Subject: Farm drone for spreading and spraying, 40 kg

Hello,

We sell to contractors who spread fertiliser and seed on wet or hilly fields where a tractor can't go. We need an electric farm drone that carries 40 kg of granules, flies a planned route by itself, keeps its height over the crop and stops for obstacles. We expect to sell 4,000 a year.

Granules are 1 to 5 mm across, and the lightest weigh 0.75 kg a litre. A full load must fit in one fill. At 3 m above the crop we want a 5 m swath and at least 60 kg a minute. In spring the same aircraft sprays. The tank with its pumps is a separate order and delivers liquid through two 8 x 5 mm hoses; the drone must turn it into fine drops. Changing from one job to the other has to work in the field without tools.

Contractors already own our packs and chargers, so please use those packs: 48.1 V, 20 Ah, 6.7 kg, 131 x 190 x 317 mm, 180 A continuous and 360 A for 10 seconds. A fully loaded hover must last 7 minutes (0.12 h), and packs must change by hand.

Two people lift the machine, so it may weigh 60 kg at most, with packs but no load. It travels on a trailer 1.6 m wide under a cover 0.9 m high. It lives in fertiliser dust, rain and sun, and is hosed down every evening.

We want to sell it at 14,000 euros without packs, so it should cost no more than 6,500 to build. The maker has general metal, plastics, rubber and composites shops, with machining, sheet work, welding, casting and moulding, and the usual suppliers of motors, bearings and electronics.

Regards,
Product management

## Design

**What seven minutes decide**

I start with weight, because everything hangs on it. If the aircraft comes out near 51.5 kg with packs, it takes off at 91.5 kg, or 898 N. I want about twice that in thrust for gusts and climbing.

Four rotors are the fewest that control simply; eight would double the motors, controllers and blades, and the cost aim doesn't allow that. Each then lifts 224 N in hover and 451 N at peak. With 1,194 mm propellers, hover takes 13.1 N m at 1,890 rpm, which is 2.6 kW at each shaft and about 12.5 kW from the packs with losses. That is 260 A. One pack gives 180 A, so I need two. They hold 2 x 48.1 x 20 = 1,924 Wh; using 80% gives 7.4 minutes. Propellers of 1,000 mm would need about a fifth more power and last only 6.2 minutes.

The motors are bought as frameless outrunners for die-cast housings, 16 N m rated and 28 N m peak, against 13.1 in hover and 26.3 at 2,700 rpm. They drive directly. Each shaft runs in two 6003 bearings. Taking 224 N of lift as an equivalent load of about 450 N against a 6 kN rating gives (6,000/450)³ million turns, some 20,000 hours if they stay clean; against dust and hosing they must be ordered sealed, which the program doesn't specify yet.

**Getting it onto the trailer**

The rotor axes lie on a 1,780 mm diagonal, so neighbouring axes are 1,259 mm apart and the discs clear each other by 65 mm. Flying, the aircraft sweeps 2.45 m. Either the arms fold or the blades do. With fixed arms and the blades folded inward, the bumpers on the arm ends are outermost, at 1.42 m. That fits 1.6 m, so I drop folding arms, with their four costly joints and their play.

Each blade turns on an M8 bolt through a steel bush between two aluminium plates. The bush is clamped metal on metal, and a wave washer gives the folding friction. Laid-up carbon blades would be lighter, but 32,000 a year suit a mould and the price. I choose PBT with 30% glass rather than nylon, because it stays stiff when wet. The pull at 2,700 rpm is about 5.5 kN by estimate, or roughly 17 MPa averaged over the eye's cored section. The peak at the bore is estimated at 89 MPa against 130 at break, which a pull test must confirm. Propellers are proved at twice their pull, here 178 MPa, so a taller eye on a thicker bush must bring the peak down to 50 MPa, stiffer blades included. That is 100 at proof and leaves 30 for the guesses.

The arms are bought carbon tubes, 50 x 3 mm. At the clamp's mouth the peak moment is 451 N x 0.54 m = 244 N m; with a section modulus of 4,910 mm³ that gives 50 MPa. Aluminium tubes of the same size would weigh about 820 g each instead of 465 g.

Die-cast clamp halves grip each tube and also tie the 20 x 60 mm box beams together at the corner, so the frame needs no welding. Four M6 bolts a clamp squeeze the tube across a 1 mm gap, and a cast peg in each half stops it turning.

**One aircraft, two jobs**

The whole spreader, with hopper and legs, becomes a module under the flying platform. With legs on the platform, every tank or hopper would have to fit between them. Four forks under the platform take 8 mm pins with spring clips. The module and its load weigh about 515 N; at twice that, the rear pins, which are nearer the load, carry about 300 N each in double shear, some 3 MPa. The rear pins lie in 12 mm slots and the forks have side play, so any module fits any platform. One plug with a locking ring carries power and data.

For spraying, the rear arms carry two hinged stalks that fold away under the arms. A 54 mm disc on each runs at up to 16,000 rpm, 45 m/s at the rim. The motor's rated 0.04 N m accelerates about 2 litres a minute at that speed; more liquid means a slower disc and coarser drops.

**Moving granules from the hopper to the field**

Forty kilograms at 0.75 kg a litre is 53 litres. The hopper spreads sideways in two wings, which keeps the aircraft low, and every floor falls at 30° or more, since granules slide on polyethylene from about 20°. It is rotationally moulded in HDPE: a hollow body a metre wide would need a very dear injection mould. It hangs from the module's braces by ridges at the edges of its roof, where the walls take the load.

A sliding gate would be cheaper than screws, but its flow changes with the granules. Two 70 mm screws meter by turns. Each moves about 0.18 litres a turn, so at 300 rpm the pair moves 108 litres, or 81 kg, a minute when full. The column above presses about 2.4 kPa on 76 x 200 mm of trough, 36 N; with friction of 0.6 at a 35 mm radius, that asks 0.8 N m of gearmotors rated at 2.

One flat disc under the middle would throw into the legs. I use two upright discs at the rear, in guards that open downward, so that the fan passes under the legs. At 60 kg a minute each disc takes 0.5 kg/s; its 0.35 N m gives a rim speed of 0.35/(0.5 x 0.076) = 9 m/s. Thrown level, granules fall 3 m in 0.78 s, so half a swath needs about 3 m/s outward; those that also leave downward at 9 m/s land in 0.29 s and need about 8. The throw must be worked out round the whole mouth.

**Current, water and leads**

The packs drop into a moulded bay behind the rear beam and plug in as they land. Two copper busbars join them. At a tapped hole a bar has 17 x 5 = 85 mm² left, so 260 A is 3.1 A/mm². Full thrust takes about 700 A, against the packs' ten-second limit of 720. On low packs it would take about 770, so the flight computer must cap thrust then, and what remains must be worked out.

Power leads run inside the arms to finned, die-cast controllers in the rotor wash; the spray hose stays outside, away from the electrics. Covers with foam gaskets close the centre, rubber lines the cable windows and every board is to be varnished, with its contacts masked, which isn't in the model yet. The nose cover's front corners are nearly square, because corners rounded to 22 mm would leave gaps of up to 6 mm over the sensor box. Two RTK antennas, a front radar, a terrain radar and a camera serve the route, the height and the obstacles.

At this volume most plastic pieces are moulded and the complex metal ones die-cast. Straight pieces are sawn from extrusions, box or tube and drilled in jigs. Each side's two legs are one bent tube.

Untied, I estimate that the legs would yield with a full hopper at a touchdown of 0.55 m/s, and a leg that yields can tip running rotors onto people. So two 5 mm polyester ropes join the leg frames just above the feet. They are knotted outside the tubes, and sealant fills their holes. The flight computer touches down at 0.3 m/s at most, with (0.3/0.55)² = 30% of that energy. If a leg were hinged at its rail, the rope would take 144/454 of the foot's load; three times the aircraft's weight on one foot, 2,694 N, would pull it with 855 N. The rope breaks at 4 kN, or at about 2 kN in a knot.

**Assembly and service**

Each arm is finished on the bench with motor, controller and clamp, then slid onto its corner and bolted before the next. Boards go in on the belly cover and the flight computer on the top cover. The module is built separately, its leg ropes are threaded once the spreader is on, and the platform is set on it. Propellers and packs come last. In service, four screws release a propeller and three a disc guard.

**Check against the brief**

- 40 kg payload: 1,804 N of thrust against 898 N, but not met until the blades are safe at 2,700 rpm.
- One fill: I estimate 62 litres against 53, but granules heap at about 30° under the end fillers, which leaves some 19 litres empty below the middle of the roof. Unlevelled, that misses: the fillers must move inward or the hopper grow; to be tested by filling.
- 60 kg a minute: needs the screws 74% full; to be tested. The screws clear the trough by 3 mm and the outlets by 2, so granules of those sizes may wedge; if they do, the screws' diameter must change.
- 5 m swath: to be tested.
- Fine drops from two hoses: to be tested.
- Change without tools: met on the drone's side, with four pins, a plug and two hose couplings that pull off.
- 7 minutes: to be tested; I calculate 7.4 at 80% discharge, which is a thin margin; about 3 kg of stiffening would use it up. Packs change by hand: met, each weighs 6.7 kg and its handle frees the latch.
- 60 kg: met, 51.5 kg.
- Trailer: met, 1.42 m wide of 1.6 with blades folded and 0.80 m high of 0.9.
- Route, height and obstacles: to be tested.
- Dust, rain, sun and hosing: to be tested.
- Build cost: not costed; it must be, against 6,500 euros, before release. Four rotors, fixed arms, moulded blades and the rotationally moulded hopper serve it.

Weak spots for now: how much more than 0.55 m/s the roped legs stand is unknown until the drop test. The front rope crosses the terrain radar's beam; it is thin and synthetic for that reason, but the radar must be shown to read past it. On a rigid root the arms ring at about 40 Hz, but the give of clamps and beams may bring that to 21 to 30 Hz, which overlaps the 23 to 32 Hz of hover, so blades are paired by moment, and each finished propeller and each motor bell is balanced. Chipped blades lose that balance, so arms, clamps and beams must also be stiffened until the arms ring at about 39 Hz: well above 32, yet clear of 46, where the two blades' beat, twice a turn, begins in hover. The blades have little estimated flutter margin near 2,300 rpm and need spin and fatigue tests. Full thrust needs 2,700 rpm, so they must be stiffer in twist, which may cost weight or a dearer compound. The controllers need a bench run at full current. Motor bases and beams are located only by their bolts. The nose cover lies on the sensor box's rim without a gasket, which the hosing test must cover.

The model that follows doesn't yet have the stiffer arms, clamps and beams, nor the stiffer blades with their taller eye and thicker bush, nor the moved fillers or larger hopper. They hold up its release, and so do the costing, the blades' pull, spin and fatigue tests, a drop test with 40 kg aboard and a measurement of the ringing on a built frame.

design.py (build123d, millimetres) builds the pieces and their assembly, and ends with product, the parts list, where each made piece names the folder of its shop programs. Its other words: bodies: what moves as one, the first standing still; joins: how the copies of a body hold; joints: a tree, each at 0 in the pose drawn; stops: copies that meet at the end of a range; order: each copy with the way it comes from, and how far; show: about six seconds of the product at work; carries: the load of its use; yearly: how many are made in a year; spec: the ratings, loads, sizes and flows of such a product; drives: what moves each axis; tools: tool points with their payload; balances: it walks, flies, swims or balances; harnesses: wires and cables with their ends, holds and runs, cut to length. Part 1 of 4:

FILE: design.py
"""Agricultural quadcopter for 40 kg: a flying platform, pinned onto its granule-spreading module. The nose points to -y."""

import math
from functools import cache, partial
from itertools import pairwise

from build123d import *


def sin(degrees):
    return math.sin(math.radians(degrees))


def cos(degrees):
    return math.cos(math.radians(degrees))


def tan(degrees):
    return math.tan(math.radians(degrees))


def polar(r, degrees):
    return r * cos(degrees), r * sin(degrees)


def four(x, y):
    return [(-x, -y), (x, -y), (x, y), (-x, y)]


def both_sides(half):
    """An outline from its +x half."""
    return [*half, *[(-c[0], *c[1:]) for c in reversed(half) if c[0]]]


X, Y, Z = Vector(1, 0, 0), Vector(0, 1, 0), Vector(0, 0, 1)
SIDES = (1, -1)
CLEAR = {3: 3.4, 4: 4.5, 5: 5.5, 6: 6.6, 8: 8.2}  # clearance holes by thread
PILOT = {2.9: 2.3, 4.2: 3.3}  # pilot holes by tapping screw
RIVET_NUT_D, LOW_HEAD = {4: 6, 5: 7, 6: 9}, 0.5  # holes by blind rivet nut, and the height of a low head
DRAFT, DIE_DRAFT, SHUT_OFF = 1, 2, 3  # the last where the halves of a die shut on each other
RIB_ROOT_R, WELL_FLOOR_R = 0.8, 0.7  # inside corners of mouldings; those between walls have half the wall

# Layout
ARM_R, ARM_Z = 1780 / 2, 630
ARM_ANGLES = (225, 315, 45, 135)  # rotors 1 to 4: front right, front left, rear left, rear right
ROTOR_HANDS = (1, -1, 1, -1)  # 1: anticlockwise from above
ROTOR_POSE = (-22, -11, 0, 108)
MODULE_Y = -30

# Frame
BEAM_W, BEAM_H, BEAM_WALL, BEAM_R = 20, 60, 2, 2.5
EDGE_BREAK = 0.4  # on sawn ends that a hand meets
BEAM_TOP, BEAM_BOTTOM = ARM_Z + BEAM_H / 2, ARM_Z - BEAM_H / 2
SIDE_X, SIDE_FRONT, SIDE_REAR, CROSS_Y = 144, -240, 296, 180
CROSS_HALF = SIDE_X - BEAM_W / 2
SIDE_BOLTS, CROSS_BOLTS = (108, 212), (103, 123)
WINDOW_Y, WINDOW_L, WINDOW_H, WINDOW_R = 143, 50, 36, 10  # the arms' cable way
WINDOW_WAY, WINDOW_WAY_Y, WINDOW_LINING = (34, 22, 8), 139, 2.5  # the opening in its grommet
COVER_SCREW_Y, BAY_BOLT_X, BAY_BOLT_Y = 40, 22, 280
NOSE_BOLT_X, NOSE_BOLT_Z, NOSE_SLEEVE_D, NOSE_WAY_D = 45, 16, 8, 25
CLAMP_GAP, CLAMP_FLANGE, CLAMP_WALL = 0.5, 4, 3
CLAMP_PLAN = [(CROSS_HALF - 1, 96), (205, 96, 12), (240, 131, 12), (240, 179, 6), (179, 240, 6), (CROSS_HALF - 1, 240)]
CLAMP_TAB = [(SIDE_X, 118), (SIDE_X, CROSS_Y + BEAM_W / 2), (93, CROSS_Y + BEAM_W / 2, 3), (93, 169, 3)]
SLEEVE_FROM, SLEEVE_TO, SLEEVE_D, SADDLE_U = 292, 350, 59, 260
SLEEVE_BOLTS = [(u, s * 31) for u in (312, 340) for s in SIDES]  # close to the tube and in tall lugs, so that they hardly bend the sleeve
SLEEVE_LUG_W, SLEEVE_LUG_H, SLEEVE_LUG_R, PEG_U, PEG_D, KEY_U = 15, 18, 1.5, 302, 6, 326
KEY, KEY_V, KEY_PLAY, KEY_BRIDGE, KEY_BRIDGE_R = (12, 9, 3.5), 33.2, 0.15, 7.5, 5  # two keys pass 4.7 kN of shear from half to half at peak thrust
ANTENNA_AT, ANTENNA_THREAD = (219, 147), 12
HANDLE_D, HANDLE_Y, HANDLE_H, HANDLE_R, HANDLE_IN = 16, 80, 80, 28, 16

# Arm: u runs outward along it, v across it, z up from its axis
TUBE_D, TUBE_WALL, TUBE_FROM = 50, 3, 252
MOUNT_HALF, MOUNT_W, MOUNT_R, DECK_Z, DECK_W, DECK_T = 47, 57, 24, 58, 88, 5
TUBE_TO = ARM_R + MOUNT_HALF
MOUNT_BOLTS = (-33, 0, 33)
MOUNT_VENT_Z, MOUNT_VENT_D, RETAINER_WAY_D = 43, 12, 25
GUARD_PORTS = [(s * 11, 30) for s in SIDES]
GUARD_DEPTH, GUARD_WALL = 32, 2.2
GUARD_BACK, GUARD_FACE = [(29, -58, 12), (43, -22, 30), (45, 57, 8)], [(22, -56, 11), (30, -22, 30), (33, 55, 8)]
ESC_U, ESC_L, ESC_W, ESC_H, ESC_WALL, ESC_FIN = 727, 156, 86, 50, 2.5, 6
LINER_T, SADDLE_BED_D = 3, TUBE_D + 4  # foam, squeezed by a third
SEAL_T, SEAL_GAP = 1.5, 1.2  # rubber, squeezed by a fifth
ESC_LUGS, ESC_LUG_H, ESC_FLANGE, SADDLE_T = four(48, 48), 10, (107, 107, 5), 3
ESC_BOARD, ESC_BOARD_Z, ESC_POSTS = (142, 72), 42, [*four(66.5, 32), (-8, -32), (-8, 32)]
ESC_PAD, ESC_PAD_GAP, ESC_PAD_U, ESC_LENS_U = (52, 68, 1), 0.8, 34.5, -65
GROMMET_W, GROMMET_TOP, LEAD_PITCH, LEAD_Z, LEAD_D, STATOR_LEAD_PITCH = 62, 41, 20, 33.5, 7.2, 12
ESC_SUPPLY, ESC_PHASES, ESC_CAN_U = [(-10, s * 8) for s in SIDES], [(37.2, k * LEAD_PITCH) for k in (1, 0, -1)], -52
TERMINAL_W, TERMINAL_H = 12, 7  # soldered M5 terminals
HOSE_WAY = Vector(0, 1, -1).normalized()
TUBE_SLOT, TUBE_SLOT_U, TUBE_WAY = (40, 24, 10), -46, X * (ARM_R - 70) + HOSE_WAY * TUBE_D / 2  # the ways of the controller's leads and the atomizer's
BOARD_T, BOARD_R = 1.6, 4

# Motor and propeller, z up from the mount's deck
MOTOR_D, BASE_D, BASE_T, BASE_RIM, BASE_BOSS, BASE_FLAT = 145, 140, 3.5, 9, 11, 69.3
BASE_SCREWS = [polar(40, a) for a in (60, 120, 240, 300)]  # four M6 on a circle of 80
STATOR_D, STATOR_H, STATOR_Z, TOWER_D, TOWER_H, AIR_GAP = 136, 27, 17, 44, 46, 0.5
MAIN_BEARING, BEARING_Z = (17, 35, 10), (3, 31)  # 6003
CLIP_Z, CLIP_D, CLIP_GROOVE = BEARING_Z[1] + MAIN_BEARING[2], 37, 1.6  # DIN 472 35
SPACER_L, SPACER_D, SPACER_BORE = BEARING_Z[1] - BEARING_Z[0] - MAIN_BEARING[2], 34.8, 30
SHAFT_SPACER_BORE, RETAINER_D, RETAINER_T = MAIN_BEARING[0] + 0.2, 22, 4
COLLAR_D, COLLAR_Z, COLLAR_L = SPACER_BORE - 0.5, 3, 2  # keeps the shaft spacer in line until the shaft is in
RING_Z, SPIGOT_Z, SPIGOT_D, BELL_RIM, BELL_TOP, BELL_WEB, BELL_HUB_D = 11, 46, 141, 49, 56, 4, 22
HUB_Z, HUB_T, HUB_W, HUB_END_R, HUB_GAP = 66, 4, 46, 17, 20
HUB_SCREWS, PILOT_D, PILOT_H, SHAFT_HEAD = four(8, 14), 12, 10, (22, 2)
PROP_D, PIVOT_R, EYE_D, EYE_H, BUSH_D, WASHER_D, WASHER_T = 1194, 55, 36, 17, 12, 33, 1.2
BLADE_L, BUSH_L = PROP_D / 2 - PIVOT_R, HUB_GAP  # the bolt clamps plates and bush, metal on metal
WAVE_WASHER, WAVE_STRIP, WAVE_FREE = (13, 24, HUB_GAP - EYE_H - 2 * WASHER_T), 0.3, 1  # squeezed from its free height, it gives the blade its folding friction
# A rotor lifts 224 N at 1890 rpm and 13.1 N m, and 451 N at 2700 rpm and 26.3 N m. The blades rise along the line of lift and pull, so that their necks hardly bend.
# Their sections are thickest well forward and little cambered: the tip twists 0.1 degree at full speed, and divergence lies at 4700 rpm. They are paired by moment.
BLADE_FROM, CAMBER, BLADE_NOSE, BLADE_SECTIONS = 10, 0.03, 0.75, [  # at even steps: chord, thickness, pitch angle, rise, sweep back
    (29, 15, 0, 0, 0), (44, 8.5, 10, 2, 2), (78, 5.8, 20, 4, 7), (99, 5.4, 23, 5.5, 11), (103, 5.4, 22.5, 7, 11), (101, 5.4, 21, 9, 10.5), (97, 5.3, 19, 11, 9.5), (92, 5.1, 17.5, 13, 9),
    (86, 4.9, 16, 15, 8), (79, 4.6, 15, 17, 7), (71, 4.3, 14, 19, 6.5), (63, 3.9, 13.5, 21, 6), (54, 3.4, 12.5, 23, 6), (42, 2.8, 12, 25, 7), (20, 1.8, 11.5, 27, 11)]
BLADE_ROWS = [(BLADE_FROM + k * (BLADE_L - BLADE_FROM) / (len(BLADE_SECTIONS) - 1), *row) for k, row in enumerate(BLADE_SECTIONS)]
EYE_GROOVE_R, EYE_GROOVE_W, EYE_GROOVE_FROM, EYE_WEB, EYE_BLEND = 13, 3, 62, 3.5, 1.2  # the eye is cored along its pull, so that a whole ring stays round the bush
FLUTE_FROM, FLUTE_R, FLUTE_TOPS = 11, 1.8, (4, 1.7, -0.5)  # from the pivot; their tops lie so far above the first three chords
BLADE_EDGE = 0.5  # the trailing edge stays so thick that it fills
BLADE_FOLD = [-129, 133]  # to where the neck meets the hub

# Atomizer stalk, z along it from its pivot
STALK_U, STALK_Z, STALK_DROOP, STALK_D, STALK_WALL, STALK_TAIL, STALK_L = 11, -73, 7, 22, 1.5, 32, 208
TAIL_PLUG_D, TAIL_PLUG_L, TAIL_CAP = STALK_D - 2 * STALK_WALL - 0.2, STALK_TAIL + 10, 2
FORK_FROM, FORK_L, FORK_GAP, FORK_WALL, STOP_D, STOP_LEVER = -10, 56, 26, 3, 6, 26
STOPS_AT = [Vector(STALK_U, STALK_Z) + Vector(polar(STOP_LEVER, tail)) + Vector(polar((STALK_D + STOP_D) / 2, tail + side))
            for tail, side in ((STALK_DROOP, -90), (90, 90))]  # u and z of the pins that the tail meets, folded and lowered
STALK_WAY, STALK_TIE, HOSE_SIDE = 143, 83, 225  # where the motor's cable leaves the stalk, where it is tied with the hose, and on which side
HEAD_D, HEAD_L, HEAD_SOCKET, HEAD_FLOOR, FEED_R, HEAD_SCREW_X = 48, 33, 22, 2.5, 19, 6.5
HEAD_ROOT_R = 1
UNION_D, UNION_L = 10.6, 16  # barbed tails with union nuts for hose 8 x 5
ATOMIZER_MOTOR, ATOMIZER_SHAFT, ATOMIZER_D, ATOMIZER_T, ATOMIZER_Z, STALK_BUSH_D = (28, 28), 4, 54, 2, 38, 12

# Centre body
COVER_T = 2.5
LID_Z = BEAM_TOP + COVER_T
GASKET_T, GASKET_GAP, SKIRT_H, SKIRT_WALL, COVER_EAR = 6, 4, 7, 2, 14  # foam round each cover, squeezed by a third against beams and clamps
COVER_X, COVER_Y, COVER_CORNER = CROSS_HALF - GASKET_GAP, CROSS_Y - BEAM_W / 2 - GASKET_GAP, 39.5
HATCH, HATCH_Y, DRAIN_YS = (130, 110), 50, (-72, 30, 72)
NOSE_ROWS = [  # height, half width, half width in front, front, rear
    (0, 83, 69, -304, 125), (28, 81, 64, -291, 121), (52, 75, 57, -250, 111), (70, 65, 48, -188, 94), (79, 50, 36, -130, 70)]
NOSE_WALL, NOSE_TABS = 2.4, [(s * 90, y) for s in SIDES for y in (-125, 80)]
NOSE_FRONT, NOSE_FLOOR, NOSE_HALF, NOSE_FRONT_HALF = -305, 575, 85, 70
NOSE_DRAFT, NOSE_CORNER_R = 0.6, 1.3  # inside the end walls
RADAR, RADAR_Z = (158, 78, 55), ARM_Z
TERRAIN, TERRAIN_Y, TERRAIN_SCREW_X, TERRAIN_SCREW_Y = (96, 48, 68), -305, 32, 13
CAMERA, CAMERA_Z = (44, 34, 26), 556
BAR_D, BAR_R, BAR_KNEE_Y, BAR_LOW = 14, 24, -258, (56, -264, 494)  # it crosses behind the terrain radar, clear of its beam
PACK_X, PACK_Y, PACK_W, PACK_L, PACK_H, PACK_R, PACK_DROP = 66, 262, 127, 134, 317, 22, 266
BAY_TOP, BAY_DEPTH, BAY_WALL, BAY_PLAY, BAY_DRAFT, LATCH_CATCH = BEAM_TOP + 4, 104, 3, 1.3, 0.55, 2.6
BAY_RIBS = [s * x for s in SIDES for x in (0, 44, 108)][1:]
SOCKET_W, SOCKET_L, SOCKET_TOP, SOCKET_EAR_X, SOCKET_EAR_Z = 48, 28, 672, 29, 645
BUSBAR_W, BUSBAR_T, BUSBAR_X, BUSBAR_L = 22, 5, 18, 192
BUSBARS = [(1, 129, 628), (-1, 104, 610)]  # plus and minus: side, y of the head, underside
BUSBAR_TAPS = (-50, -72, -100, -126, -164)
BUSBAR_FOOT = 10 - BUSBAR_L
BOARD_Z, OUTLET_AT, OUTLET_THREAD = BEAM_BOTTOM + 8, (92, 20), 20
FUSE_PITCH, FUSE_TAB, PILLAR_D, PILLAR_H = 62, 0.8, 13, 30  # the power board's fuse, from the plus bar to an insulating pillar
FUSE_AT = Vector(BUSBAR_X, BUSBARS[0][1] + BUSBAR_TAPS[2], BUSBARS[0][2] + BUSBAR_T)
PILLAR_AT = FUSE_AT - X * FUSE_PITCH
COUPLING_TAIL = (10 + UNION_L, 0, -11)
ROOT_TIE, MOUNT_TIE, TIE_STEM, TIE_H = (92, 102), X * -32 + HOSE_WAY * (MOUNT_R + (MOUNT_W / 2 - MOUNT_R) / sin(45)), 5, 5
POWER_BOARD, POWER_AT, POWER_POSTS = (76, 100), (-90, 0), four(33, 45)
HUB_BOARD, HUB_AT, HUB_POSTS = (112, 48), (0, -128), four(51, 19)
HUB_SOCKETS = {"arm 1": (-40, -13), "arm 2": (40, -13), "arm 3": (34, 14), "arm 4": (-34, 14), "battery 1": (20, 14), "battery 2": (-20, 14),
               "radar": (-14, -6), "camera": (0, -6), "terrain": (14, -6)}
COMPUTER, COMPUTER_Y, COMPUTER_BOARD, COMPUTER_POSTS = (112, 96, 22), -112, (102, 90), four(45, 37)
JACK_Y, JACK_Z, JACK_L = COMPUTER_BOARD[1] / 2 - 4.4, BOARD_T + 4, 11.6  # right-angle SMA jacks
COMPUTER_PORTS, COMPUTER_FLOOR, COMPUTER_SEAT, DAMPER = (-36, -21, 0, 21, 36), 2.5, 6, (10, 8)

# Carrier and legs, y from the module's middle
RAIL, RAIL_Y, RAIL_Z, RAIL_HALF, RAIL_BOLTS = 30, 205, 543, 154, (108, SIDE_X)
BRACE_W, BRACE_H, BRACE_WALL, BRACE_HALF = 20, 25, 2, 220
BRACE_Z = RAIL_Z + RAIL / 2
LOCK_YS, LOCK_L, LOCK_LEG, LOCK_PIN_D = (-SIDE_BOLTS[1], SIDE_BOLTS[0]), 24, 6, 8
LOCK_PLAY, LOCK_SLOT = 1, 12  # any module fits any platform: the forks have side play, and the rear pins lie in slots
LOCK_Z, LOCK_HALF = BRACE_Z + BRACE_H / 2, BRACE_W / 2 + LOCK_PLAY + LOCK_LEG
CATCH_AT, CATCH_WIRE = 2 * LOCK_HALF + 1, 1.6
LEG_D, LEG_WALL, LEG_R, LEG_END_X, FOOT_X, SPLAY = 25, 2, 50, 92, 298, 10.5
LONG_LEAN, SHORT_LEAN = 18.5, 43
FOOT_T, FOOT_ARC, LEAD_IN = 3, 50, 0.8
ROPE_D, KNOT, KNOT_OUT = 5, (12, 10), 13.8  # the last from the leg's axis, so that the knot clears the sloping tube

# Hopper and feeder
HOPPER_WALL, HOPPER_R, HOPPER_BLEND, SLOPE = 3, 14, 2, 42
FLOOR_SLOPE, KNEE_X = 30, 340  # every floor falls to the outlet, and granules slide on polyethylene from about 20 degrees
WING_HALF, WING_TIP, WING_TOP_X, WING_TOP = 99, 502, 445, 508
BELLY_SIDE = [(85, 224), (212, 368), (212, 470), (160, 516)]  # y, z
BELLY_CORNER, BELLY_TURN, BELLY_LEAN, BELLY_END = (185, 212, 400), 40, 18, 255
KEEL_HALF, KEEL_Y = 74, 220
KEEL_SIDE = [(88, 209), (KEEL_Y, 300), (KEEL_Y, 455), (185, 475)]  # y, z
RIDGE, RIDGE_Y, HOPPER_BOLT_Y = (46, 80), 140, 160  # it hangs by the roof's edges, where the walls take the load; a hand passes between the ridges
FILLER_X, FILLER_D, FILLER_TOP, FILLER_BORE, BEAD, LID_WALL, LID_PLAY = 348, 150, 521, 136, 0.6, 2, 1.2
NECK, NECK_Z, NECK_TOP, NECK_BORE, NECK_BORE_R = (254, 2 * WING_HALF), 201, 215, (242, 186), 12
LUG_X, LUG_Z = 90, 225
AUGER_X, AUGER_Z, AUGER_D, AUGER_PITCH, AUGER_FROM, AUGER_HALF_TURNS = 90, 150, 70, 54, -96, 9
FLIGHT_ROOT, FLIGHT_ROOT_R, FLIGHT_TIP, AUGER_BUSH, BUSH_PRESS = 4, 1.5, 2.6, (14.1, 16, 10), 0.08  # a plain bearing carries the outlet end
AUGER_SHAFT_D, AUGER_BEARING, AUGER_SEAL = 14, (12, 28, 8), (14, 24, 7)  # 6001 behind a lip seal
TROUGH_R, TROUGH_HALF, TROUGH_TOP, TROUGH_WALL, OUTLET_D = 38, 103, 213, 3, 74
DRIVE_Y, DRIVE_EAR, GEARMOTOR, DRIVE_DEPTH = -119, 27, (42, 50), 12
AUGER_GROOVE_D, AUGER_GROOVE, AUGER_SEAT_D = 11.5, 1.1, AUGER_BEARING[1] - 0.04  # DIN 471 12
SHAFT_FLATS = [(DRIVE_Y - DRIVE_DEPTH, DRIVE_Y - 2, 5), (-80, -50, 5.5)]  # from, to, height above the axis
FEEDER_FRONT, FEEDER_FACE = -176, [(120, 100, 14), (150, 138, 14), (150, 170, 14), (126, 212, 14)]
FEEDER_WELLS = [(s * 40, 192) for s in SIDES]
PLATE_Y, PLATE_T, PLATE_WELLS = 163, 3, [(s * x, 198) for s in SIDES for x in (22, 119)]
PLATE_SEAT_D, PLATE_SEAT_SLOT = OUTLET_D + 6.2, 0.8  # one collar is round and places the plate; the other is a slot, for the scatter of the outlets' distance
PLATE_BOSS_L, PLATE_ROOT_R = 14, 1.2
OUTLET_Y = PLATE_Y - PLATE_T
AUGER_END = OUTLET_Y - 0.8
DISC_X, DISC_Z, DISC_D, DISC_BACK, DISC_HUB_Z, DISC_SHAFT = 126, 148, 152, 25, 14, 8
SHROUD_D, SHROUD_H, SHROUD_WALL, THROW, THROW_ARC = 170, 35.5, 2.5, -100, 100  # the mouth is where the vanes run outward, so that the fan passes under the legs
SHROUD_EARS = [polar(91, a) for a in (90, 180, 270)]
DISC_MOTOR, DISC_MOTOR_SCREWS = (50, 36), [polar(17, a) for a in (60, 180, 300)]
BOX, BOX_Z, BOX_WALL, BOX_BACK, BOX_EARS = (96, 76, 23), 355, 2.2, 3, [(s * 55, 24) for s in SIDES]
BOX_BOARD, BOX_BOARD_Z, BOX_POSTS = (88, 68), 11, four(39, 29)
BOX_PORTS = {"platform": (-14, 14, 16), **{unit: (17 * k - 34, -16, 8) for k, unit in enumerate(("disc 1", "auger 1", "level", "auger 2", "disc 2"))}}  # x, y, thread
PORT_H = BOX[2] - BOX_WALL - BOX_BOARD_Z - BOARD_T
LEVEL_AT, LEVEL_D, LEVEL_WALL, LEAD_TIE = (-44, 180), 12, 3.5, (142, 430)  # the sensor uncovers as the screws run dry


# ---- Sketches and features that many pieces share

def level(z):
    return Plane.XY.offset(z)


def front(y):
    """The plane across the aircraft at y, with x and z as its axes; it faces forward."""
    return Plane.XZ.offset(-y)


def outline(corners, plane=Plane.XY, inset=0):
    """A polygon of (x, y) or (x, y, corner radius)."""
    with BuildSketch(plane) as sketch:
        Polygon(*[c[:2] for c in corners], align=None)
        for x, y, radius in (c for c in corners if len(c) > 2):
            fillet(sketch.vertices().sort_by_distance((x, y, 0))[0], radius)
        if inset:
            offset(amount=-inset, kind=Kind.INTERSECTION)
    return sketch.sketch


def pad(w, h, radius, plane=Plane.XY, centre=(0, 0), turn=0):
    with BuildSketch(plane) as sketch, Locations(centre):
        RectangleRounded(w, h, radius, rotation=turn) if radius else Rectangle(w, h, rotation=turn)
    return sketch.sketch


def arc_slots(radius, width, arc, count, plane):
    with BuildSketch(plane) as sketch:
        for k in range(count):
            SlotArc(Edge.make_three_point_arc(*[polar(radius, 360 * k / count + a) for a in (-arc / 2, 0, arc / 2)]), width)
    return sketch.sketch


def flatted(d, flat, plane):
    """A round with one flat, so far from its middle."""
    with BuildSketch(plane) as sketch:
        Circle(d / 2)
        with Locations((flat + d / 2, 0)):
            Rectangle(d, d, mode=Mode.SUBTRACT)
    return sketch.sketch


def drafted(sketch, amount, draft, mode=Mode.ADD):
    """An extrusion whose sides lean in by the draft."""
    for face in sketch.faces():
        way = face.normal_at() * math.copysign(1, amount)
        prism = Solid.extrude(face, way * abs(amount))
        sides = prism.faces().filter_by(lambda f: abs(f.normal_at().dot(way)) < 0.5)
        add(prism.draft(sides, Plane(face.center(), z_dir=way), draft), mode=mode)


def post(foot, d, length, draft=0, way=Z, mode=Mode.ADD):
    """A round boss that narrows from its foot by the draft."""
    plane = Plane(foot, z_dir=way)
    add(Solid.make_cone(d / 2, d / 2 - length * tan(draft), length, plane) if draft else Solid.make_cylinder(d / 2, length, plane), mode=mode)


def bore(mouth, d, depth, draft=0, way=-Z):
    post(mouth, d, depth, draft, way, Mode.SUBTRACT)


def turned(profile, mode=Mode.ADD):
    revolve(outline(profile, Plane.XZ), Axis.Z, mode=mode)


def hole(mouth, way, d, depth, **more):
    """A drilled hole; tap=length of thread in a blind hole, or True if it is tapped through."""
    return dict(at=Vector(mouth), way=way, d=d, depth=depth, **more)


PITCH = {3: 0.5, 4: 0.7, 5: 0.8, 6: 1, 8: 1.25}


def drill(holes):
    for h in holes:
        if h.get("tap", True) is True:
            bore(h["at"], h["d"], h["depth"], way=h["way"])
        else:
            core = h["d"] - PITCH[h["d"]]
            bore(h["at"], h["d"], h["tap"], way=h["way"])
            bore(h["at"], core, h["depth"], way=h["way"])


def screw_boss(x, y, z, height, screw, way=Z):
    post((x, y, z), 2.3 * screw, height, DRAFT, way)
    bore(Vector(x, y, z) + way * height, PILOT[screw], min(height + 0.5, round(3.4 * screw)), way=-way)


def over_rivet_nut(mouth, depth, way):
    """A hole for M4, with room for the nut's low head."""
    bore(mouth, CLEAR[4], depth, way=way)
    bore(mouth, RIVET_NUT_D[4] + 2, LOW_HEAD, way=way)


def top_edges(part):
    return part.faces().sort_by(Axis.Z)[-1].outer_wire().edges()


def rims(part, centre):
    """The round edges about a point, from the smallest on."""
    return part.edges().filter_by(GeomType.CIRCLE).filter_by(lambda e: (e.arc_center - Vector(centre)).length < 0.01).sort_by(SortBy.RADIUS)


def end_edges(part):
    """Round the front and the rear wall."""
    return [edge for face in part.faces().filter_by(lambda f: abs(f.normal_at().Y) > cos(5)) for edge in face.outer_wire().edges()]


# ---- Frame

SIDE_BEAM_HOLES = [hole((0, y, BEAM_H / 2), -Z, CLEAR[6], BEAM_H) for y in (*[s * y for s in SIDES for y in (*SIDE_BOLTS, HANDLE_Y)], BAY_BOLT_Y)]
SIDE_BEAM_HOLES += [hole((0, s * COVER_SCREW_Y, t * BEAM_H / 2), -Z * t, RIVET_NUT_D[4], 2 * BEAM_WALL) for s in SIDES for t in SIDES]
CORNER_HOLES = [hole((s * x, 0, BEAM_H / 2), -Z, CLEAR[6], BEAM_H) for s in SIDES for x in CROSS_BOLTS]
CROSS_HOLES = [*CORNER_HOLES, *[hole((0, 0, s * BEAM_H / 2), -Z * s, RIVET_NUT_D[4], 2 * BEAM_WALL) for s in SIDES]]
FRONT_BEAM_HOLES = [*CROSS_HOLES, hole((0, -BEAM_W / 2, 0), Y, NOSE_WAY_D, BEAM_W),
                    *[hole((x, s * BEAM_W / 2, z), Y * -s, d, BEAM_WALL) for x, z in four(NOSE_BOLT_X, NOSE_BOLT_Z) for s, d in zip(SIDES, (CLEAR[5], NOSE_SLEEVE_D + 0.2))]]
SOCKET_SCREW_XS = [s * PACK_X + t * SOCKET_EAR_X for s in SIDES for t in SIDES]
REAR_BEAM_HOLES = [*CROSS_HOLES, *[hole((s * BAY_BOLT_X, 0, BEAM_H / 2), -Z, CLEAR[6], BEAM_H) for s in SIDES],
                   *[hole((x, -BEAM_W / 2, SOCKET_EAR_Z - ARM_Z), Y, RIVET_NUT_D[4], 2 * BEAM_WALL) for x in SOCKET_SCREW_XS]]


def box_section(w, h, wall, plane):
    with BuildSketch(plane) as sketch:
        RectangleRounded(w, h, BEAM_R)
        RectangleRounded(w - 2 * wall, h - 2 * wall, BEAM_R - wall, mode=Mode.SUBTRACT)
    return sketch.sketch


def make_side_beam():
    with BuildPart() as beam:
        extrude(box_section(BEAM_W, BEAM_H, BEAM_WALL, front(SIDE_REAR)), SIDE_REAR - SIDE_FRONT)
        chamfer(beam.faces().filter_by(Plane.XZ).edges(), EDGE_BREAK)
        for s in SIDES:
            extrude(pad(WINDOW_L, WINDOW_H, WINDOW_R, Plane.YZ, (s * WINDOW_Y, 0)), BEAM_W, both=True, mode=Mode.SUBTRACT)
        drill(SIDE_BEAM_HOLES)
    return beam.part


def make_window_grommet():
    """Lines a side beam's window; z = 0 is the beam's inner face. Its opening is filled with sealant round the leads."""
    with BuildPart() as grommet:
        extrude(pad(WINDOW_L + 3, WINDOW_H + 6, WINDOW_R + 2), -WINDOW_LINING)
        drafted(pad(WINDOW_L, WINDOW_H, WINDOW_R), BEAM_W + 1, 0.5)
        drafted(pad(WINDOW_L - 2 * WINDOW_LINING, WINDOW_H - 2 * WINDOW_LINING, WINDOW_R - WINDOW_LINING), BEAM_W + 1, -DRAFT, Mode.SUBTRACT)
        extrude(pad(*WINDOW_WAY, centre=(WINDOW_WAY_Y - WINDOW_Y, 0)), -WINDOW_LINING, mode=Mode.SUBTRACT)
    return grommet.part


def cross_beam(holes):
    with BuildPart() as beam:
        extrude(box_section(BEAM_W, BEAM_H, BEAM_WALL, Plane.YZ), CROSS_HALF, both=True)
        drill(holes)
    return beam.part


def make_front_beam():
    return cross_beam(FRONT_BEAM_HOLES)


def make_rear_beam():
    return cross_beam(REAR_BEAM_HOLES)


DIAGONAL = (X + Y).normalized()


def on_root(u, v=0, z=0):
    return DIAGONAL * u + Z.cross(DIAGONAL) * v + Z * z


def clamp_room():
    """What the die's core takes out of a clamp half: its hollow, the beam's place and the tube's bed."""
    beam_face = SIDE_X + BEAM_W / 2 + 0.1
    with BuildPart() as room:
        open_plan = [(c[0] - 10, *c[1:]) if c[0] < SIDE_X else c for c in CLAMP_PLAN]
        drafted(outline(open_plan, inset=CLAMP_WALL), BEAM_H / 2, DIE_DRAFT)
        drafted(pad(7, 132, 0, level(BEAM_H / 2), on_root(SADDLE_U, 32), 45), -BEAM_H / 2, DIE_DRAFT, Mode.SUBTRACT)
        drafted(outline([(60, 80), (beam_face, 80), (beam_face, 260), (60, 260)], level(BEAM_H / 2)), -BEAM_H / 2, -SHUT_OFF)
        post(on_root(TUBE_FROM - 4), TUBE_D, SLEEVE_TO - TUBE_FROM + 10, way=DIAGONAL)
        split(bisect_by=Plane(on_root(SLEEVE_TO + 4), z_dir=-DIAGONAL - Z * tan(SHUT_OFF)))
        post(on_root(PEG_U, 0, TUBE_D / 2 + 1), PEG_D, 3, 3, -Z, Mode.SUBTRACT)
        for u, v in SLEEVE_BOLTS:
            post(on_root(u, v, SLEEVE_LUG_H), CLEAR[6], SLEEVE_LUG_H, -DIE_DRAFT, -Z)
    return room.part


@cache
def clamp_half():
    """Half of an arm's clamp, about the aircraft's middle; its flange also ties side beam and cross beam together."""
    top, bridge = BEAM_H / 2 + CLAMP_FLANGE, SLEEVE_BOLTS[-1][0] - SLEEVE_FROM
    with BuildPart() as sleeve:
        post(on_root(SLEEVE_FROM), SLEEVE_D, SLEEVE_TO - SLEEVE_FROM, way=DIAGONAL)
        split(bisect_by=level(CLAMP_GAP))
        for u, v in SLEEVE_BOLTS[::2]:
            drafted(pad(SLEEVE_LUG_W, 2 * v + SLEEVE_LUG_W, 7, level(CLAMP_GAP), on_root(u), 45), SLEEVE_LUG_H - CLAMP_GAP, DIE_DRAFT)
            fillet(sleeve.edges(Select.NEW).filter_by(lambda e: e.center().Z > 2 * CLAMP_GAP), SLEEVE_LUG_R)
        split(bisect_by=Plane(on_root(SLEEVE_TO), z_dir=-DIAGONAL - Z * tan(DIE_DRAFT)))
    with BuildPart() as clamp:
        drafted(outline(CLAMP_PLAN, level(CLAMP_GAP)), top - CLAMP_GAP, DIE_DRAFT)
        drafted(outline(CLAMP_TAB, level(BEAM_H / 2)), CLAMP_FLANGE, 2 * DIE_DRAFT)
        drafted(pad(bridge, 2 * KEY_V + 15.6, 1.5, level(CLAMP_GAP), on_root(SLEEVE_FROM + bridge / 2), 45), KEY_BRIDGE, DIE_DRAFT)  # ties the lugs to the wall
        fillet(clamp.edges(Select.NEW).filter_by(lambda e: e.center().Z > 2 * CLAMP_GAP), KEY_BRIDGE_R)
        add(sleeve.part)
        add(clamp_room(), mode=Mode.SUBTRACT)
        for x, y in [(SIDE_X, y) for y in SIDE_BOLTS] + [(x, CROSS_Y) for x in CROSS_BOLTS]:
            bore((x, y, BEAM_H / 2), CLEAR[6], CLAMP_FLANGE, -2 * DIE_DRAFT, Z)
        bore((*ANTENNA_AT, BEAM_H / 2), ANTENNA_THREAD + 0.5, CLAMP_FLANGE, -2 * DIE_DRAFT, Z)  # for an antenna, or a hose coupling
    return clamp.part


def make_root_clamp_a():
    with BuildPart() as clamp:
        add(clamp_half())
        for s in SIDES:
            drafted(pad(*KEY[:2], 1.5, level(CLAMP_GAP), on_root(KEY_U, s * KEY_V), 45), -2 * CLAMP_GAP - KEY[2], DIE_DRAFT)
            drafted(pad(KEY[0] - 3, KEY[1] - 3, 1.5, level(CLAMP_GAP + KEY_BRIDGE), on_root(KEY_U, s * KEY_V), 45), 2 - KEY_BRIDGE, 3 * DIE_DRAFT, Mode.SUBTRACT)
    return clamp.part


def make_root_clamp_b():
    with BuildPart() as clamp:
        add(clamp_half())
        for s in SIDES:
            drafted(pad(KEY[0] + 2 * KEY_PLAY, KEY[1] + 2 * KEY_PLAY, 1.5, level(CLAMP_GAP), on_root(KEY_U, s * KEY_V), 45), KEY[2] + 0.6, DIE_DRAFT, Mode.SUBTRACT)
        mirror(about=Plane.YZ, mode=Mode.REPLACE)
    return clamp.part


def bent(corners, radius, d, wall=0):
    """Rod or tube, bent through its corners."""
    with BuildPart() as tube:
        with BuildLine() as path:
            FilletPolyline(*corners, radius=radius)
        with BuildSketch(Plane(corners[0], z_dir=Vector(corners[1]) - Vector(corners[0]))):
            Circle(d / 2)
            if wall:
                Circle(d / 2 - wall, mode=Mode.SUBTRACT)
        sweep(path=path.wire())
    return tube.part


HANDLE_PATH = [(x, s * y, z) for s in SIDES for x, y, z in [(0, HANDLE_Y, 0), (0, HANDLE_Y, 30), (-HANDLE_IN, HANDLE_Y - 14, HANDLE_H)][::s]]
HANDLE_HOLES = [hole((0, s * HANDLE_Y, 0), Z, 6, 18, tap=14) for s in SIDES]


def make_handle():
    with BuildPart() as handle:
        add(bent(HANDLE_PATH, HANDLE_R, HANDLE_D))
        drill(HANDLE_HOLES)
    return handle.part


BAR_Z = BEAM_BOTTOM - CLAMP_FLANGE - BAR_D / 2
BAR_PATH = [(s * x, y, z - BAR_Z) for s in SIDES for x, y, z in [(CROSS_BOLTS[0], 12 - CROSS_Y, BAR_Z), (CROSS_BOLTS[0], BAR_KNEE_Y, BAR_Z), BAR_LOW][::s]]
BAR_HOLES = [hole((s * CROSS_BOLTS[0], -CROSS_Y, BAR_D / 2), -Z, 6, BAR_D, tap=True) for s in SIDES]


def make_guard_bar():
    with BuildPart() as bar:
        add(bent(BAR_PATH, BAR_R, BAR_D))
        drill(BAR_HOLES)
    return bar.part


LOCK_TOP = BEAM_BOTTOM - CLAMP_FLANGE - LOCK_Z
LOCK_SECTION = both_sides([(LOCK_HALF - LOCK_LEG, BRACE_H / 2), (LOCK_HALF - LOCK_LEG, -10), (LOCK_HALF - LOCK_LEG + 1.5, -12), (LOCK_HALF, -12, 2), (LOCK_HALF, LOCK_TOP, 5)])
LOCK_HOLES = [hole((0, 0, LOCK_TOP), -Z, 6, LOCK_TOP - BRACE_H / 2, tap=True), hole((LOCK_HALF, 0, 0), -X, LOCK_PIN_D + 0.1, 2 * LOCK_HALF)]


def make_lock_fork():
    with BuildPart() as fork:
        extrude(outline(LOCK_SECTION, Plane.XZ), LOCK_L / 2, both=True)
        drill(LOCK_HOLES)
    return fork.part


# ---- Arm

ARM_TUBE_HOLES = [hole((PEG_U, 0, TUBE_D / 2), -Z, PEG_D, TUBE_D), *[hole((ARM_R + u, TUBE_D / 2, 0), -Y, CLEAR[5], TUBE_D) for u in MOUNT_BOLTS],
                  hole(X * (ARM_R + MOUNT_TIE.X) + HOSE_WAY * TUBE_D / 2, -HOSE_WAY, TIE_STEM + 3, 10), hole(TUBE_WAY, -HOSE_WAY, STALK_BUSH_D, 10)]


def make_arm_tube():
    with BuildPart() as tube:
        with BuildSketch(Plane.YZ.offset(TUBE_FROM)):
            Circle(TUBE_D / 2)
            Circle(TUBE_D / 2 - TUBE_WALL, mode=Mode.SUBTRACT)
        extrude(amount=TUBE_TO - TUBE_FROM)
        chamfer(tube.edges().filter_by(GeomType.CIRCLE), LEAD_IN)
        extrude(pad(*TUBE_SLOT, centre=(ESC_U + TUBE_SLOT_U, 0)), TUBE_D, mode=Mode.SUBTRACT)
        drill(ARM_TUBE_HOLES)
    return tube.part


MOUNT_HOLES = [*[hole((u, MOUNT_W / 2, z), -Y, d, MOUNT_W) for u in MOUNT_BOLTS for z, d in ((0, CLEAR[5]), (MOUNT_VENT_Z, MOUNT_VENT_D))],
               *[hole((u, v, DECK_Z), -Z, CLEAR[6], DECK_T) for u, v in BASE_SCREWS], hole((0, 0, DECK_Z), -Z, RETAINER_WAY_D, DECK_T),
               *[hole((MOUNT_HALF, v, z), -X, 4, 14, tap=11) for v, z in GUARD_PORTS], hole(MOUNT_TIE, -HOSE_WAY, TIE_STEM, 7)]


def mount_section():
    half, under = MOUNT_W / 2, DECK_Z - DECK_T
    with BuildSketch() as section:
        add(outline(both_sides([(half, -half, MOUNT_R), (half, under, 0.8), (DECK_W / 2, under, 1), (DECK_W / 2, DECK_Z, 1)])))
        add(outline(both_sides([(3, 29, 1), (6, 35, 2), (16, 35, 2), (18, 24, 2), (half - 3, 19, 2), (half - 3, under, 2)])), mode=Mode.SUBTRACT)
        Circle(TUBE_D / 2 + 0.1, mode=Mode.SUBTRACT)
    return section.sketch


def make_motor_mount():
    with BuildPart() as mount:
        extrude(Plane.YZ * mount_section(), MOUNT_HALF, both=True)
        drill(MOUNT_HOLES)
    return mount.part


def make_arm_guard():
    """The bumper on the arm's end; z points outward and y up."""
    panel = GUARD_DEPTH - 2.5
    with BuildPart() as room:
        loft([outline(both_sides(GUARD_BACK), inset=GUARD_WALL), outline(both_sides(GUARD_FACE), level(GUARD_DEPTH), GUARD_WALL)])
        split(bisect_by=level(GUARD_DEPTH - GUARD_WALL), keep=Keep.BOTTOM)
        drafted(pad(42, 88, 9, level(GUARD_DEPTH), (0, 2)), -2.5 - GUARD_WALL, 15, Mode.SUBTRACT)
        for x, y in GUARD_PORTS:
            post((x, y, GUARD_DEPTH), 14, GUARD_DEPTH, DRAFT, -Z, Mode.SUBTRACT)
        drafted(pad(100, 2.2, 0, level(GUARD_DEPTH), (0, -14)), -GUARD_DEPTH, 0.6, Mode.SUBTRACT)  # rib that bears on the mount
    with BuildPart() as guard:
        loft([outline(both_sides(GUARD_BACK)), outline(both_sides(GUARD_FACE), level(GUARD_DEPTH))])
        fillet(top_edges(guard), 3)
        drafted(pad(38, 84, 7, level(GUARD_DEPTH), (0, 2)), panel - GUARD_DEPTH, 15, Mode.SUBTRACT)
        add(room.part, mode=Mode.SUBTRACT)
        for x, y in GUARD_PORTS:
            bore((x, y, panel), 10, panel - 3, DRAFT)
            bore((x, y, 3), CLEAR[4], 3)
    return guard.part


def grommet_sketch(plane):
    return outline(both_sides([(GROMMET_W / 2, 0), (GROMMET_W / 2 - 2, GROMMET_TOP, 4)]), plane)


def controller_room():
    ceiling, board_back = ESC_H - ESC_WALL, ESC_BOARD_Z + BOARD_T
    with BuildPart() as room:
        drafted(pad(ESC_L - 2 * ESC_WALL, ESC_W - 2 * ESC_WALL, 7.5), ceiling, DIE_DRAFT)
        fillet(top_edges(room), 3)
        for u, v in ESC_POSTS:
            post((u, v, ceiling), 8, ceiling - board_back, 3 * DIE_DRAFT, -Z, Mode.SUBTRACT)
        drafted(pad(ESC_PAD[0] + 2, ESC_PAD[1] + 2, 3, level(ceiling), (ESC_PAD_U, 0)), board_back + ESC_PAD_GAP - ceiling, 10, Mode.SUBTRACT)
        post((-ESC_L, 0, 0), TUBE_D + 2 * SEAL_GAP, 2 * ESC_L, way=X)
        extrude(grommet_sketch(Plane.YZ.offset(ESC_L / 2 - 8)), 12)
    return room.part


CASE_HOLES = [*[hole((u, v, 0), Z, 4, ESC_LUG_H, tap=True) for u, v in ESC_LUGS],
              *[hole((u, v, ESC_BOARD_Z + BOARD_T), Z, 3, 8, tap=6) for u, v in ESC_POSTS]]


def make_controller_case():
    with BuildPart() as case:
        drafted(pad(ESC_L, ESC_W, 10), ESC_H, DIE_DRAFT)
        fillet(top_edges(case), 5)
        for k in range(-4, 5):
            drafted(pad(112, 2.8, 1.2, level(ESC_H), (0, 8 * k)), ESC_FIN, 2 * DIE_DRAFT)
        for u, v in ESC_POSTS:
            post((u, v, ESC_H), 8, 4.5, 2 * DIE_DRAFT)
        drafted(pad(*ESC_FLANGE), ESC_WALL, DIE_DRAFT)
        for u, v in ESC_LUGS:
            drafted(pad(10, 14, 4.5, centre=(u, v - math.copysign(2, v))), ESC_LUG_H, DIE_DRAFT)
        add(controller_room(), mode=Mode.SUBTRACT)
        bore((ESC_LENS_U, 0, ESC_H), 8.4, ESC_WALL, 4)
        drill(CASE_HOLES)
    return case.part


def make_controller_saddle():
    """Clamps the controller to the tube. Its pads meet the case's lugs, and leave the seal its gap; z = 0 is the tube's axis."""
    under = -SEAL_GAP - SADDLE_T
    with BuildPart() as saddle:
        post((-ESC_L / 2, 0, 0), SADDLE_BED_D + 2 * ESC_WALL, ESC_L, way=X)
        extrude(pad(ESC_L, ESC_W - 20, 0, level(-SEAL_GAP)), -SADDLE_T)
        fillet(saddle.edges().filter_by(Axis.X).filter_by_position(Axis.Z, under - 0.1, under + 0.1).sort_by_distance((0, 0, 0))[:2], ESC_WALL / 2)
        drafted(pad(ESC_L - 1, 2 * ESC_W, 0, level(-SEAL_GAP)), -TUBE_D, DRAFT, Mode.INTERSECT)
        extrude(pad(ESC_L, ESC_W, 10, level(-SEAL_GAP)), -SADDLE_T)
        extrude(pad(*ESC_FLANGE, level(-SEAL_GAP)), -SADDLE_T)
        with BuildPart():
            for u in (-ESC_LUGS[0][0], 0, ESC_LUGS[0][0]):
                for du in (-10, 10):
                    loft([pad(2.6, ESC_W - 2, 0, level(-SEAL_GAP - 1), (u + du, 0)), pad(1.6, 40, 0, level(-SADDLE_BED_D / 2 - 4), (u + du, 0))])
        fillet(saddle.edges(Select.NEW), RIB_ROOT_R)
        for u, v in ESC_LUGS:
            post((u, v, -SEAL_GAP), 9, SEAL_GAP)
            bore((u, v, 0), CLEAR[4], 2 * SADDLE_T)
        bore((-ESC_L, 0, 0), SADDLE_BED_D, 2 * ESC_L, way=X)
    return saddle.part


def make_controller_seal():
    """The controller's floor, at its free thickness. Its collar lines the slot in the tube."""
    length, width, radius = TUBE_SLOT
    with BuildPart() as seal:
        post((-ESC_L / 2, 0, 0), TUBE_D + 2 * SEAL_T, ESC_L, way=X)
        split(bisect_by=Plane.XY)
        extrude(pad(ESC_L, ESC_W, 10), -SEAL_T)
        bore((-ESC_L / 2, 0, 0), TUBE_D, ESC_L, way=X)
        extrude(pad(ESC_L, TUBE_D, 0), -SEAL_T, mode=Mode.SUBTRACT)
        with BuildPart():
            extrude(pad(length - 0.4, width - 0.4, radius, level(TUBE_D / 2 - 8), (TUBE_SLOT_U, 0)), 12)
            post((-ESC_L / 2, 0, 0), TUBE_D + SEAL_T, ESC_L, way=X, mode=Mode.INTERSECT)
        drafted(pad(length - 4, width - 4, radius - 2, level(TUBE_D / 2 - 8), (TUBE_SLOT_U, 0)), 12, -2, Mode.SUBTRACT)
    return seal.part


def make_light_lens():
    with BuildPart() as lens:
        drafted(pad(13, 32, 5), 3, 15)
        fillet(top_edges(lens), 1.5)
        post((0, 0, 0), 8.3, ESC_WALL, 4, -Z)
        bore((0, 0, -ESC_WALL), 5, ESC_WALL + 0.5, 4, Z)
    return lens.part


def make_lead_grommet():
    with BuildPart() as grommet:
        extrude(grommet_sketch(Plane.XY), 4)
        bore((0, 0, 4), TUBE_D + 2 * SEAL_GAP, 4)
        for _, v in ESC_PHASES:
            post((v, LEAD_Z, 4), LEAD_D + 4, 4, 8)
            bore((v, LEAD_Z, 8), LEAD_D, 8)
    return grommet.part


def make_thermal_pad():
    with BuildPart() as gap_pad:
        extrude(pad(*ESC_PAD[:2], 2), ESC_PAD[2])
    return gap_pad.part


def bare_board(size, posts):
    with BuildPart() as board:
        extrude(pad(*size, BOARD_R), BOARD_T)
        with Locations(*[(x, y, BOARD_T) for x, y in posts]):
            Hole(3.2 / 2)
    return board.part


def make_controller_board():
    return bare_board(ESC_BOARD, ESC_POSTS)


# ---- Motor and propeller

def base_casting():
    with BuildPart() as base:
        turned([(14.2, 0), (BASE_D / 2, 0), (BASE_D / 2 - 0.3, BASE_RIM), (BASE_D / 2 - 2.8, BASE_RIM), (BASE_D / 2 - 3.3, BASE_T, 1), (TOWER_D / 2 + 2.2, BASE_T, 2),
                (TOWER_D / 2 + 1.8, STATOR_Z + 0.5), (TOWER_D / 2 + 0.9, STATOR_Z + 0.5), (TOWER_D / 2 + 0.4, TOWER_H), (MAIN_BEARING[1] / 2 - 0.3, TOWER_H),
                (MAIN_BEARING[1] / 2 - 1.3, BEARING_Z[0] + 0.5), (14.5, BEARING_Z[0] + 0.5)])
        for x, y in BASE_SCREWS:
            post((x, y, BASE_T), 13, BASE_BOSS - BASE_T, 2 * DIE_DRAFT)
            drafted(pad(16, 4, 0, level(BASE_T), (0.72 * x, 0.72 * y), math.degrees(math.atan2(y, x))), 6, 2 * DIE_DRAFT)
        drafted(arc_slots(56, 14, 32, 6, level(BASE_T)), -BASE_T, 5, Mode.SUBTRACT)
        split(bisect_by=Plane((BASE_FLAT, 0, 0), z_dir=-X - Z * tan(DRAFT)))  # a flat for the gate
    return base.part


BASE_HOLES = [hole((x, y, 0), Z, 6, BASE_BOSS, tap=True) for x, y in BASE_SCREWS]
BASE_SEAT = [(TOWER_D / 2 - 0.5, TOWER_H), (TOWER_D / 2, TOWER_H - 0.5), (TOWER_D / 2, STATOR_Z), (TOWER_D / 2 + 3, STATOR_Z)]
BASE_BORE = [(MAIN_BEARING[1] / 2 + 0.5, TOWER_H), (MAIN_BEARING[1] / 2, TOWER_H - 0.5), (MAIN_BEARING[1] / 2, BEARING_Z[0]), (14, BEARING_Z[0])]


def make_motor_base():
    with BuildPart() as base:
        add(base_casting())
        turned([*BASE_SEAT, (BASE_SEAT[-1][0], TOWER_H)], Mode.SUBTRACT)
        turned([*BASE_BORE, (BASE_BORE[-1][0], TOWER_H)], Mode.SUBTRACT)  # seat of two 6003 bearings
        bore((0, 0, CLIP_Z), CLIP_D, CLIP_GROOVE, way=Z)
        drill(BASE_HOLES)
    return base.part


def bell_casting():
    under, head = BELL_TOP - BELL_WEB, HUB_Z - SHAFT_HEAD[1]
    with BuildPart() as bell:
        turned([(7.4, CLIP_Z - 0.5), (BELL_HUB_D / 2, CLIP_Z - 0.5), (BELL_HUB_D / 2 + 1.5, under, 1.5), (SPIGOT_D / 2 - 4, under, 1), (SPIGOT_D / 2 - 3.5, SPIGOT_Z),
                (SPIGOT_D / 2 + 0.4, SPIGOT_Z), (SPIGOT_D / 2 + 0.6, BELL_RIM - 0.5), (MOTOR_D / 2, BELL_RIM - 0.5), (MOTOR_D / 2 - 0.3, BELL_TOP, 1.5),
                (14.5, BELL_TOP), (14, HUB_Z), (SHAFT_HEAD[0] / 2 + 0.4, HUB_Z), (SHAFT_HEAD[0] / 2 + 0.2, head), (8.1, head)])
        for x, y in HUB_SCREWS:
            post((x, y, BELL_TOP), 11, HUB_Z - BELL_TOP, DIE_DRAFT)
        bore((0, 0, HUB_Z), SHAFT_HEAD[0] + 1, SHAFT_HEAD[1], 5)
        for radius, width, arc in ((54, 16, 28), (33, 13, 18)):
            drafted(arc_slots(radius, width, arc, 6, level(BELL_TOP)), -BELL_WEB, 5, Mode.SUBTRACT)
    return bell.part


BELL_HOLES = [hole((x, y, HUB_Z), -Z, 5, HUB_Z - BELL_TOP + BELL_WEB + 1, tap=True) for x, y in HUB_SCREWS]

BELL_SPIGOT = [(SPIGOT_D / 2 - 0.5, SPIGOT_Z), (SPIGOT_D / 2, SPIGOT_Z + 0.5), (SPIGOT_D / 2, BELL_RIM), (MOTOR_D / 2 - 0.5, BELL_RIM),
               (MOTOR_D / 2 - 0.5, BELL_RIM + 1.2), (MOTOR_D / 2 + 2, BELL_RIM + 1.2)]


def make_motor_bell():
    r = MAIN_BEARING[0] / 2
    with BuildPart() as bell:
        add(bell_casting())
        turned([*BELL_SPIGOT, (BELL_SPIGOT[-1][0], SPIGOT_Z)], Mode.SUBTRACT)
        turned([(0, CLIP_Z - 1), (BELL_HUB_D, CLIP_Z - 1), (BELL_HUB_D, CLIP_Z), (r + 0.3, CLIP_Z), (r, CLIP_Z + 0.3), (r, HUB_Z), (0, HUB_Z)], Mode.SUBTRACT)
        drill(BELL_HOLES)
    return bell.part


SHAFT_FOOT, SHAFT_PRESS = BEARING_Z[0] + 0.8, 0.04  # the shaft ends inside the lower bearing, so that the retainer clamps inner rings, spacer and bell
SHAFT_SHANK = [(MAIN_BEARING[0] / 2 - 0.5, SHAFT_FOOT), (MAIN_BEARING[0] / 2, SHAFT_FOOT + 0.5), (MAIN_BEARING[0] / 2, CLIP_Z), ((MAIN_BEARING[0] + SHAFT_PRESS) / 2, CLIP_Z + 1),
               ((MAIN_BEARING[0] + SHAFT_PRESS) / 2, HUB_Z - SHAFT_HEAD[1]), (SHAFT_HEAD[0] / 2, HUB_Z - SHAFT_HEAD[1])]
SHAFT_PILOT = [(PILOT_D / 2 - 0.8, HUB_Z + PILOT_H), (PILOT_D / 2, HUB_Z + PILOT_H - 0.8), (PILOT_D / 2, HUB_Z - 0.4), (SHAFT_HEAD[0] / 2, HUB_Z - 0.4)]
SHAFT_HOLE = hole((0, 0, SHAFT_FOOT), Z, 6, 17, tap=13)


def make_motor_shaft():
    with BuildPart() as shaft:
        turned([(0, SHAFT_FOOT), *SHAFT_SHANK, *reversed(SHAFT_PILOT), (0, HUB_Z + PILOT_H)])
        drill([SHAFT_HOLE])
    return shaft.part


def ring(inside, outside, height):
    with BuildPart() as part:
        with BuildSketch():
            Circle(outside / 2)
            Circle(inside / 2, mode=Mode.SUBTRACT)
        extrude(amount=height)
    return part.part


def make_bearing_spacer():
    return ring(SPACER_BORE, SPACER_D, SPACER_L)


def make_shaft_spacer():
    with BuildPart() as spacer:
        post((0, 0, 0), RETAINER_D, SPACER_L)
        post((0, 0, COLLAR_Z), COLLAR_D, COLLAR_L)
        bore((0, 0, SPACER_L), SHAFT_SPACER_BORE, SPACER_L)
    return spacer.part


def make_shaft_retainer():
    return ring(CLEAR[6], RETAINER_D, RETAINER_T)


def make_blade_bush():
    return ring(CLEAR[8], BUSH_D, BUSH_L)


def make_blade_washer():
    return ring(BUSH_D + 0.2, WASHER_D, WASHER_T)


HUB_OUTLINE = both_sides([(20, -HUB_W / 2, 30), (PIVOT_R + HUB_END_R, 1 - HUB_END_R, HUB_END_R - 1), (PIVOT_R + HUB_END_R, HUB_END_R - 1, HUB_END_R - 1), (20, HUB_W / 2, 30)])
HUB_PLATE_HOLES = [((0, 0), PILOT_D + 0.1), *[((s * PIVOT_R, 0), CLEAR[8]) for s in SIDES], *[(p, CLEAR[5]) for p in HUB_SCREWS]]


def make_hub_plate():
    with BuildPart() as plate:
        extrude(outline(HUB_OUTLINE), HUB_T)
        for centre, d in HUB_PLATE_HOLES:
            bore((*centre, HUB_T), d, HUB_T)
    return plate.part


def make_hub_post():
    with BuildPart() as hub:
        post((0, 0, 0), 20, HUB_GAP, 1.5)
        for x, y in HUB_SCREWS:
            drafted(pad(8, 5, 0, centre=(0.62 * x, 0.62 * y), turn=math.degrees(math.atan2(y, x))), HUB_GAP, 1.5)
            post((x, y, 0), 11, HUB_GAP, 1.5)
            bore((x, y, 0), CLEAR[5], HUB_GAP, -DIE_DRAFT, Z)
        bore((0, 0, 0), PILOT_D + 0.2, HUB_GAP, -DIE_DRAFT, Z)
    return hub.part


def chord_point(row, hand, ahead, above=0):
    """A point of a blade's section, so far ahead of the chord's middle and above the chord."""
    x, _, _, angle, rise, back = row
    return Vector(x, hand * (ahead - back), rise + (ahead - back) * tan(angle) + above)


def aerofoil(row, hand):
    chord, thick = row[1:3]
    taper = min(row[0] / 130, 1)  # the neck's oval grows into a cambered section

    def point(a):
        off_camber = (thick - BLADE_EDGE) / 2 * cos(a) * (1 + BLADE_NOSE * taper * sin(a)) + BLADE_EDGE / 2 * max(-1, min(4 * cos(a), 1))
        return chord_point(row, hand, chord / 2 * sin(a), off_camber + CAMBER * taper * chord * cos(a) ** 2)

    # back, leading edge, face, trailing edge
    return Face(Wire([Edge.make_spline([point(a + (b - a) * k / 4) for k in range(5)], parameters=list(range(5))) for a, b in pairwise((-60, 60, 120, 240, 300))]))


def flute(hand, ahead):
    """Cores the neck from below: it begins round in the eye, and runs out in the blade."""
    corners = [(0, 0.07, 0), (0, -0.07, 0), (-0.5, -0.08, -15), (-0.5, 0.08, -15)]  # along, across in chords, up
    start = math.sqrt(FLUTE_FROM ** 2 - (ahead * BLADE_SECTIONS[0][0]) ** 2) - BLADE_FROM
    core = Solid.make_loft([Wire.make_polygon([chord_point(row, hand, (ahead + across) * row[1], top + dz) + X * (along + dx) for dx, across, dz in corners])
                            for row, top, along in zip(BLADE_ROWS, FLUTE_TOPS, (start, 2.5, 2.5))], ruled=True)
    return core.fillet(FLUTE_R, core.edges().sort_by(Axis.X)[:4].sort_by(Axis.Z)[1:])


def blade(hand):
    half = EYE_H / 2
    with BuildPart() as part:
        with BuildSketch(Plane.XZ):
            with BuildLine():
                Polyline((1 - EYE_D / 2, half), (0, half), (0, -half), (1 - EYE_D / 2, -half))
                ThreePointArc((1 - EYE_D / 2, -half), (-EYE_D / 2, 0), (1 - EYE_D / 2, half))
            make_face()
        revolve(axis=Axis.Z)
        loft([aerofoil(row, hand) for row in BLADE_ROWS])
        fillet(part.edges(Select.NEW), EYE_BLEND)
        bore((0, 0, half), BUSH_D + 0.2, 2 * half)
        for s in SIDES:
            with BuildSketch(level(s * half), mode=Mode.PRIVATE) as groove:
                SlotArc(Edge.make_circle(EYE_GROOVE_R, start_angle=EYE_GROOVE_FROM, end_angle=360 - EYE_GROOVE_FROM), EYE_GROOVE_W)
            drafted(groove.sketch.face(), -s * (EYE_H - EYE_WEB) / 2, 1, Mode.SUBTRACT)
        for ahead in (-0.24, 0, 0.24):
            add(flute(hand, ahead), mode=Mode.SUBTRACT)
    return part.part


def make_blade_ccw():
    return blade(1)


def make_blade_cw():
    return blade(-1)


# ---- Atomizer stalk

FORK_IN, FORK_FLOOR = MOUNT_W / 2 + 0.05, -MOUNT_W / 2 - 0.5
FORK_SECTION = both_sides([(FORK_IN, FORK_FLOOR, 10), (FORK_IN, 10, 1), (FORK_IN + FORK_WALL, 10, 1), (FORK_IN + FORK_WALL, FORK_FLOOR - FORK_WALL, 13),
                           (FORK_GAP / 2 + FORK_WALL, FORK_FLOOR - FORK_WALL, 2), (FORK_GAP / 2 + FORK_WALL, STALK_Z - 19, 1), (FORK_GAP / 2, STALK_Z - 19, 1),
                           (FORK_GAP / 2, FORK_FLOOR - FORK_WALL, 2)])
FORK_OUT = FORK_GAP / 2 + FORK_WALL
FORK_HOLES = [*[hole((u, FORK_IN + FORK_WALL, 0), -Y, CLEAR[5], 2 * (FORK_IN + FORK_WALL)) for u in MOUNT_BOLTS[1:]],
              hole((STALK_U, FORK_OUT, STALK_Z), -Y, 6.2, 2 * FORK_OUT), *[hole((p.X, FORK_OUT, p.Y), -Y, STOP_D, 2 * FORK_OUT) for p in STOPS_AT]]


def make_stalk_fork():
    with BuildPart() as fork:
        extrude(outline(FORK_SECTION, Plane.YZ.offset(FORK_FROM)), FORK_L)
        drill(FORK_HOLES)
    return fork.part


STALK_HOLES = [hole((STALK_D / 2, 0, 0), -X, 6.2, STALK_D), hole((*polar(STALK_D / 2, HOSE_SIDE), STALK_WAY), Vector(polar(-1, HOSE_SIDE)), STALK_BUSH_D, 6)]


def make_stalk_tube():
    with BuildPart() as tube:
        with BuildSketch(level(-STALK_TAIL)):
            Circle(STALK_D / 2)
            Circle(STALK_D / 2 - STALK_WALL, mode=Mode.SUBTRACT)
        extrude(amount=STALK_TAIL + STALK_L)
        drill(STALK_HOLES)
    return tube.part


TAIL_PLUG = [(TAIL_PLUG_D / 2 - 1, TAIL_PLUG_L), (TAIL_PLUG_D / 2, TAIL_PLUG_L - 1), (TAIL_PLUG_D / 2, 0), (STALK_D / 2, 0)]
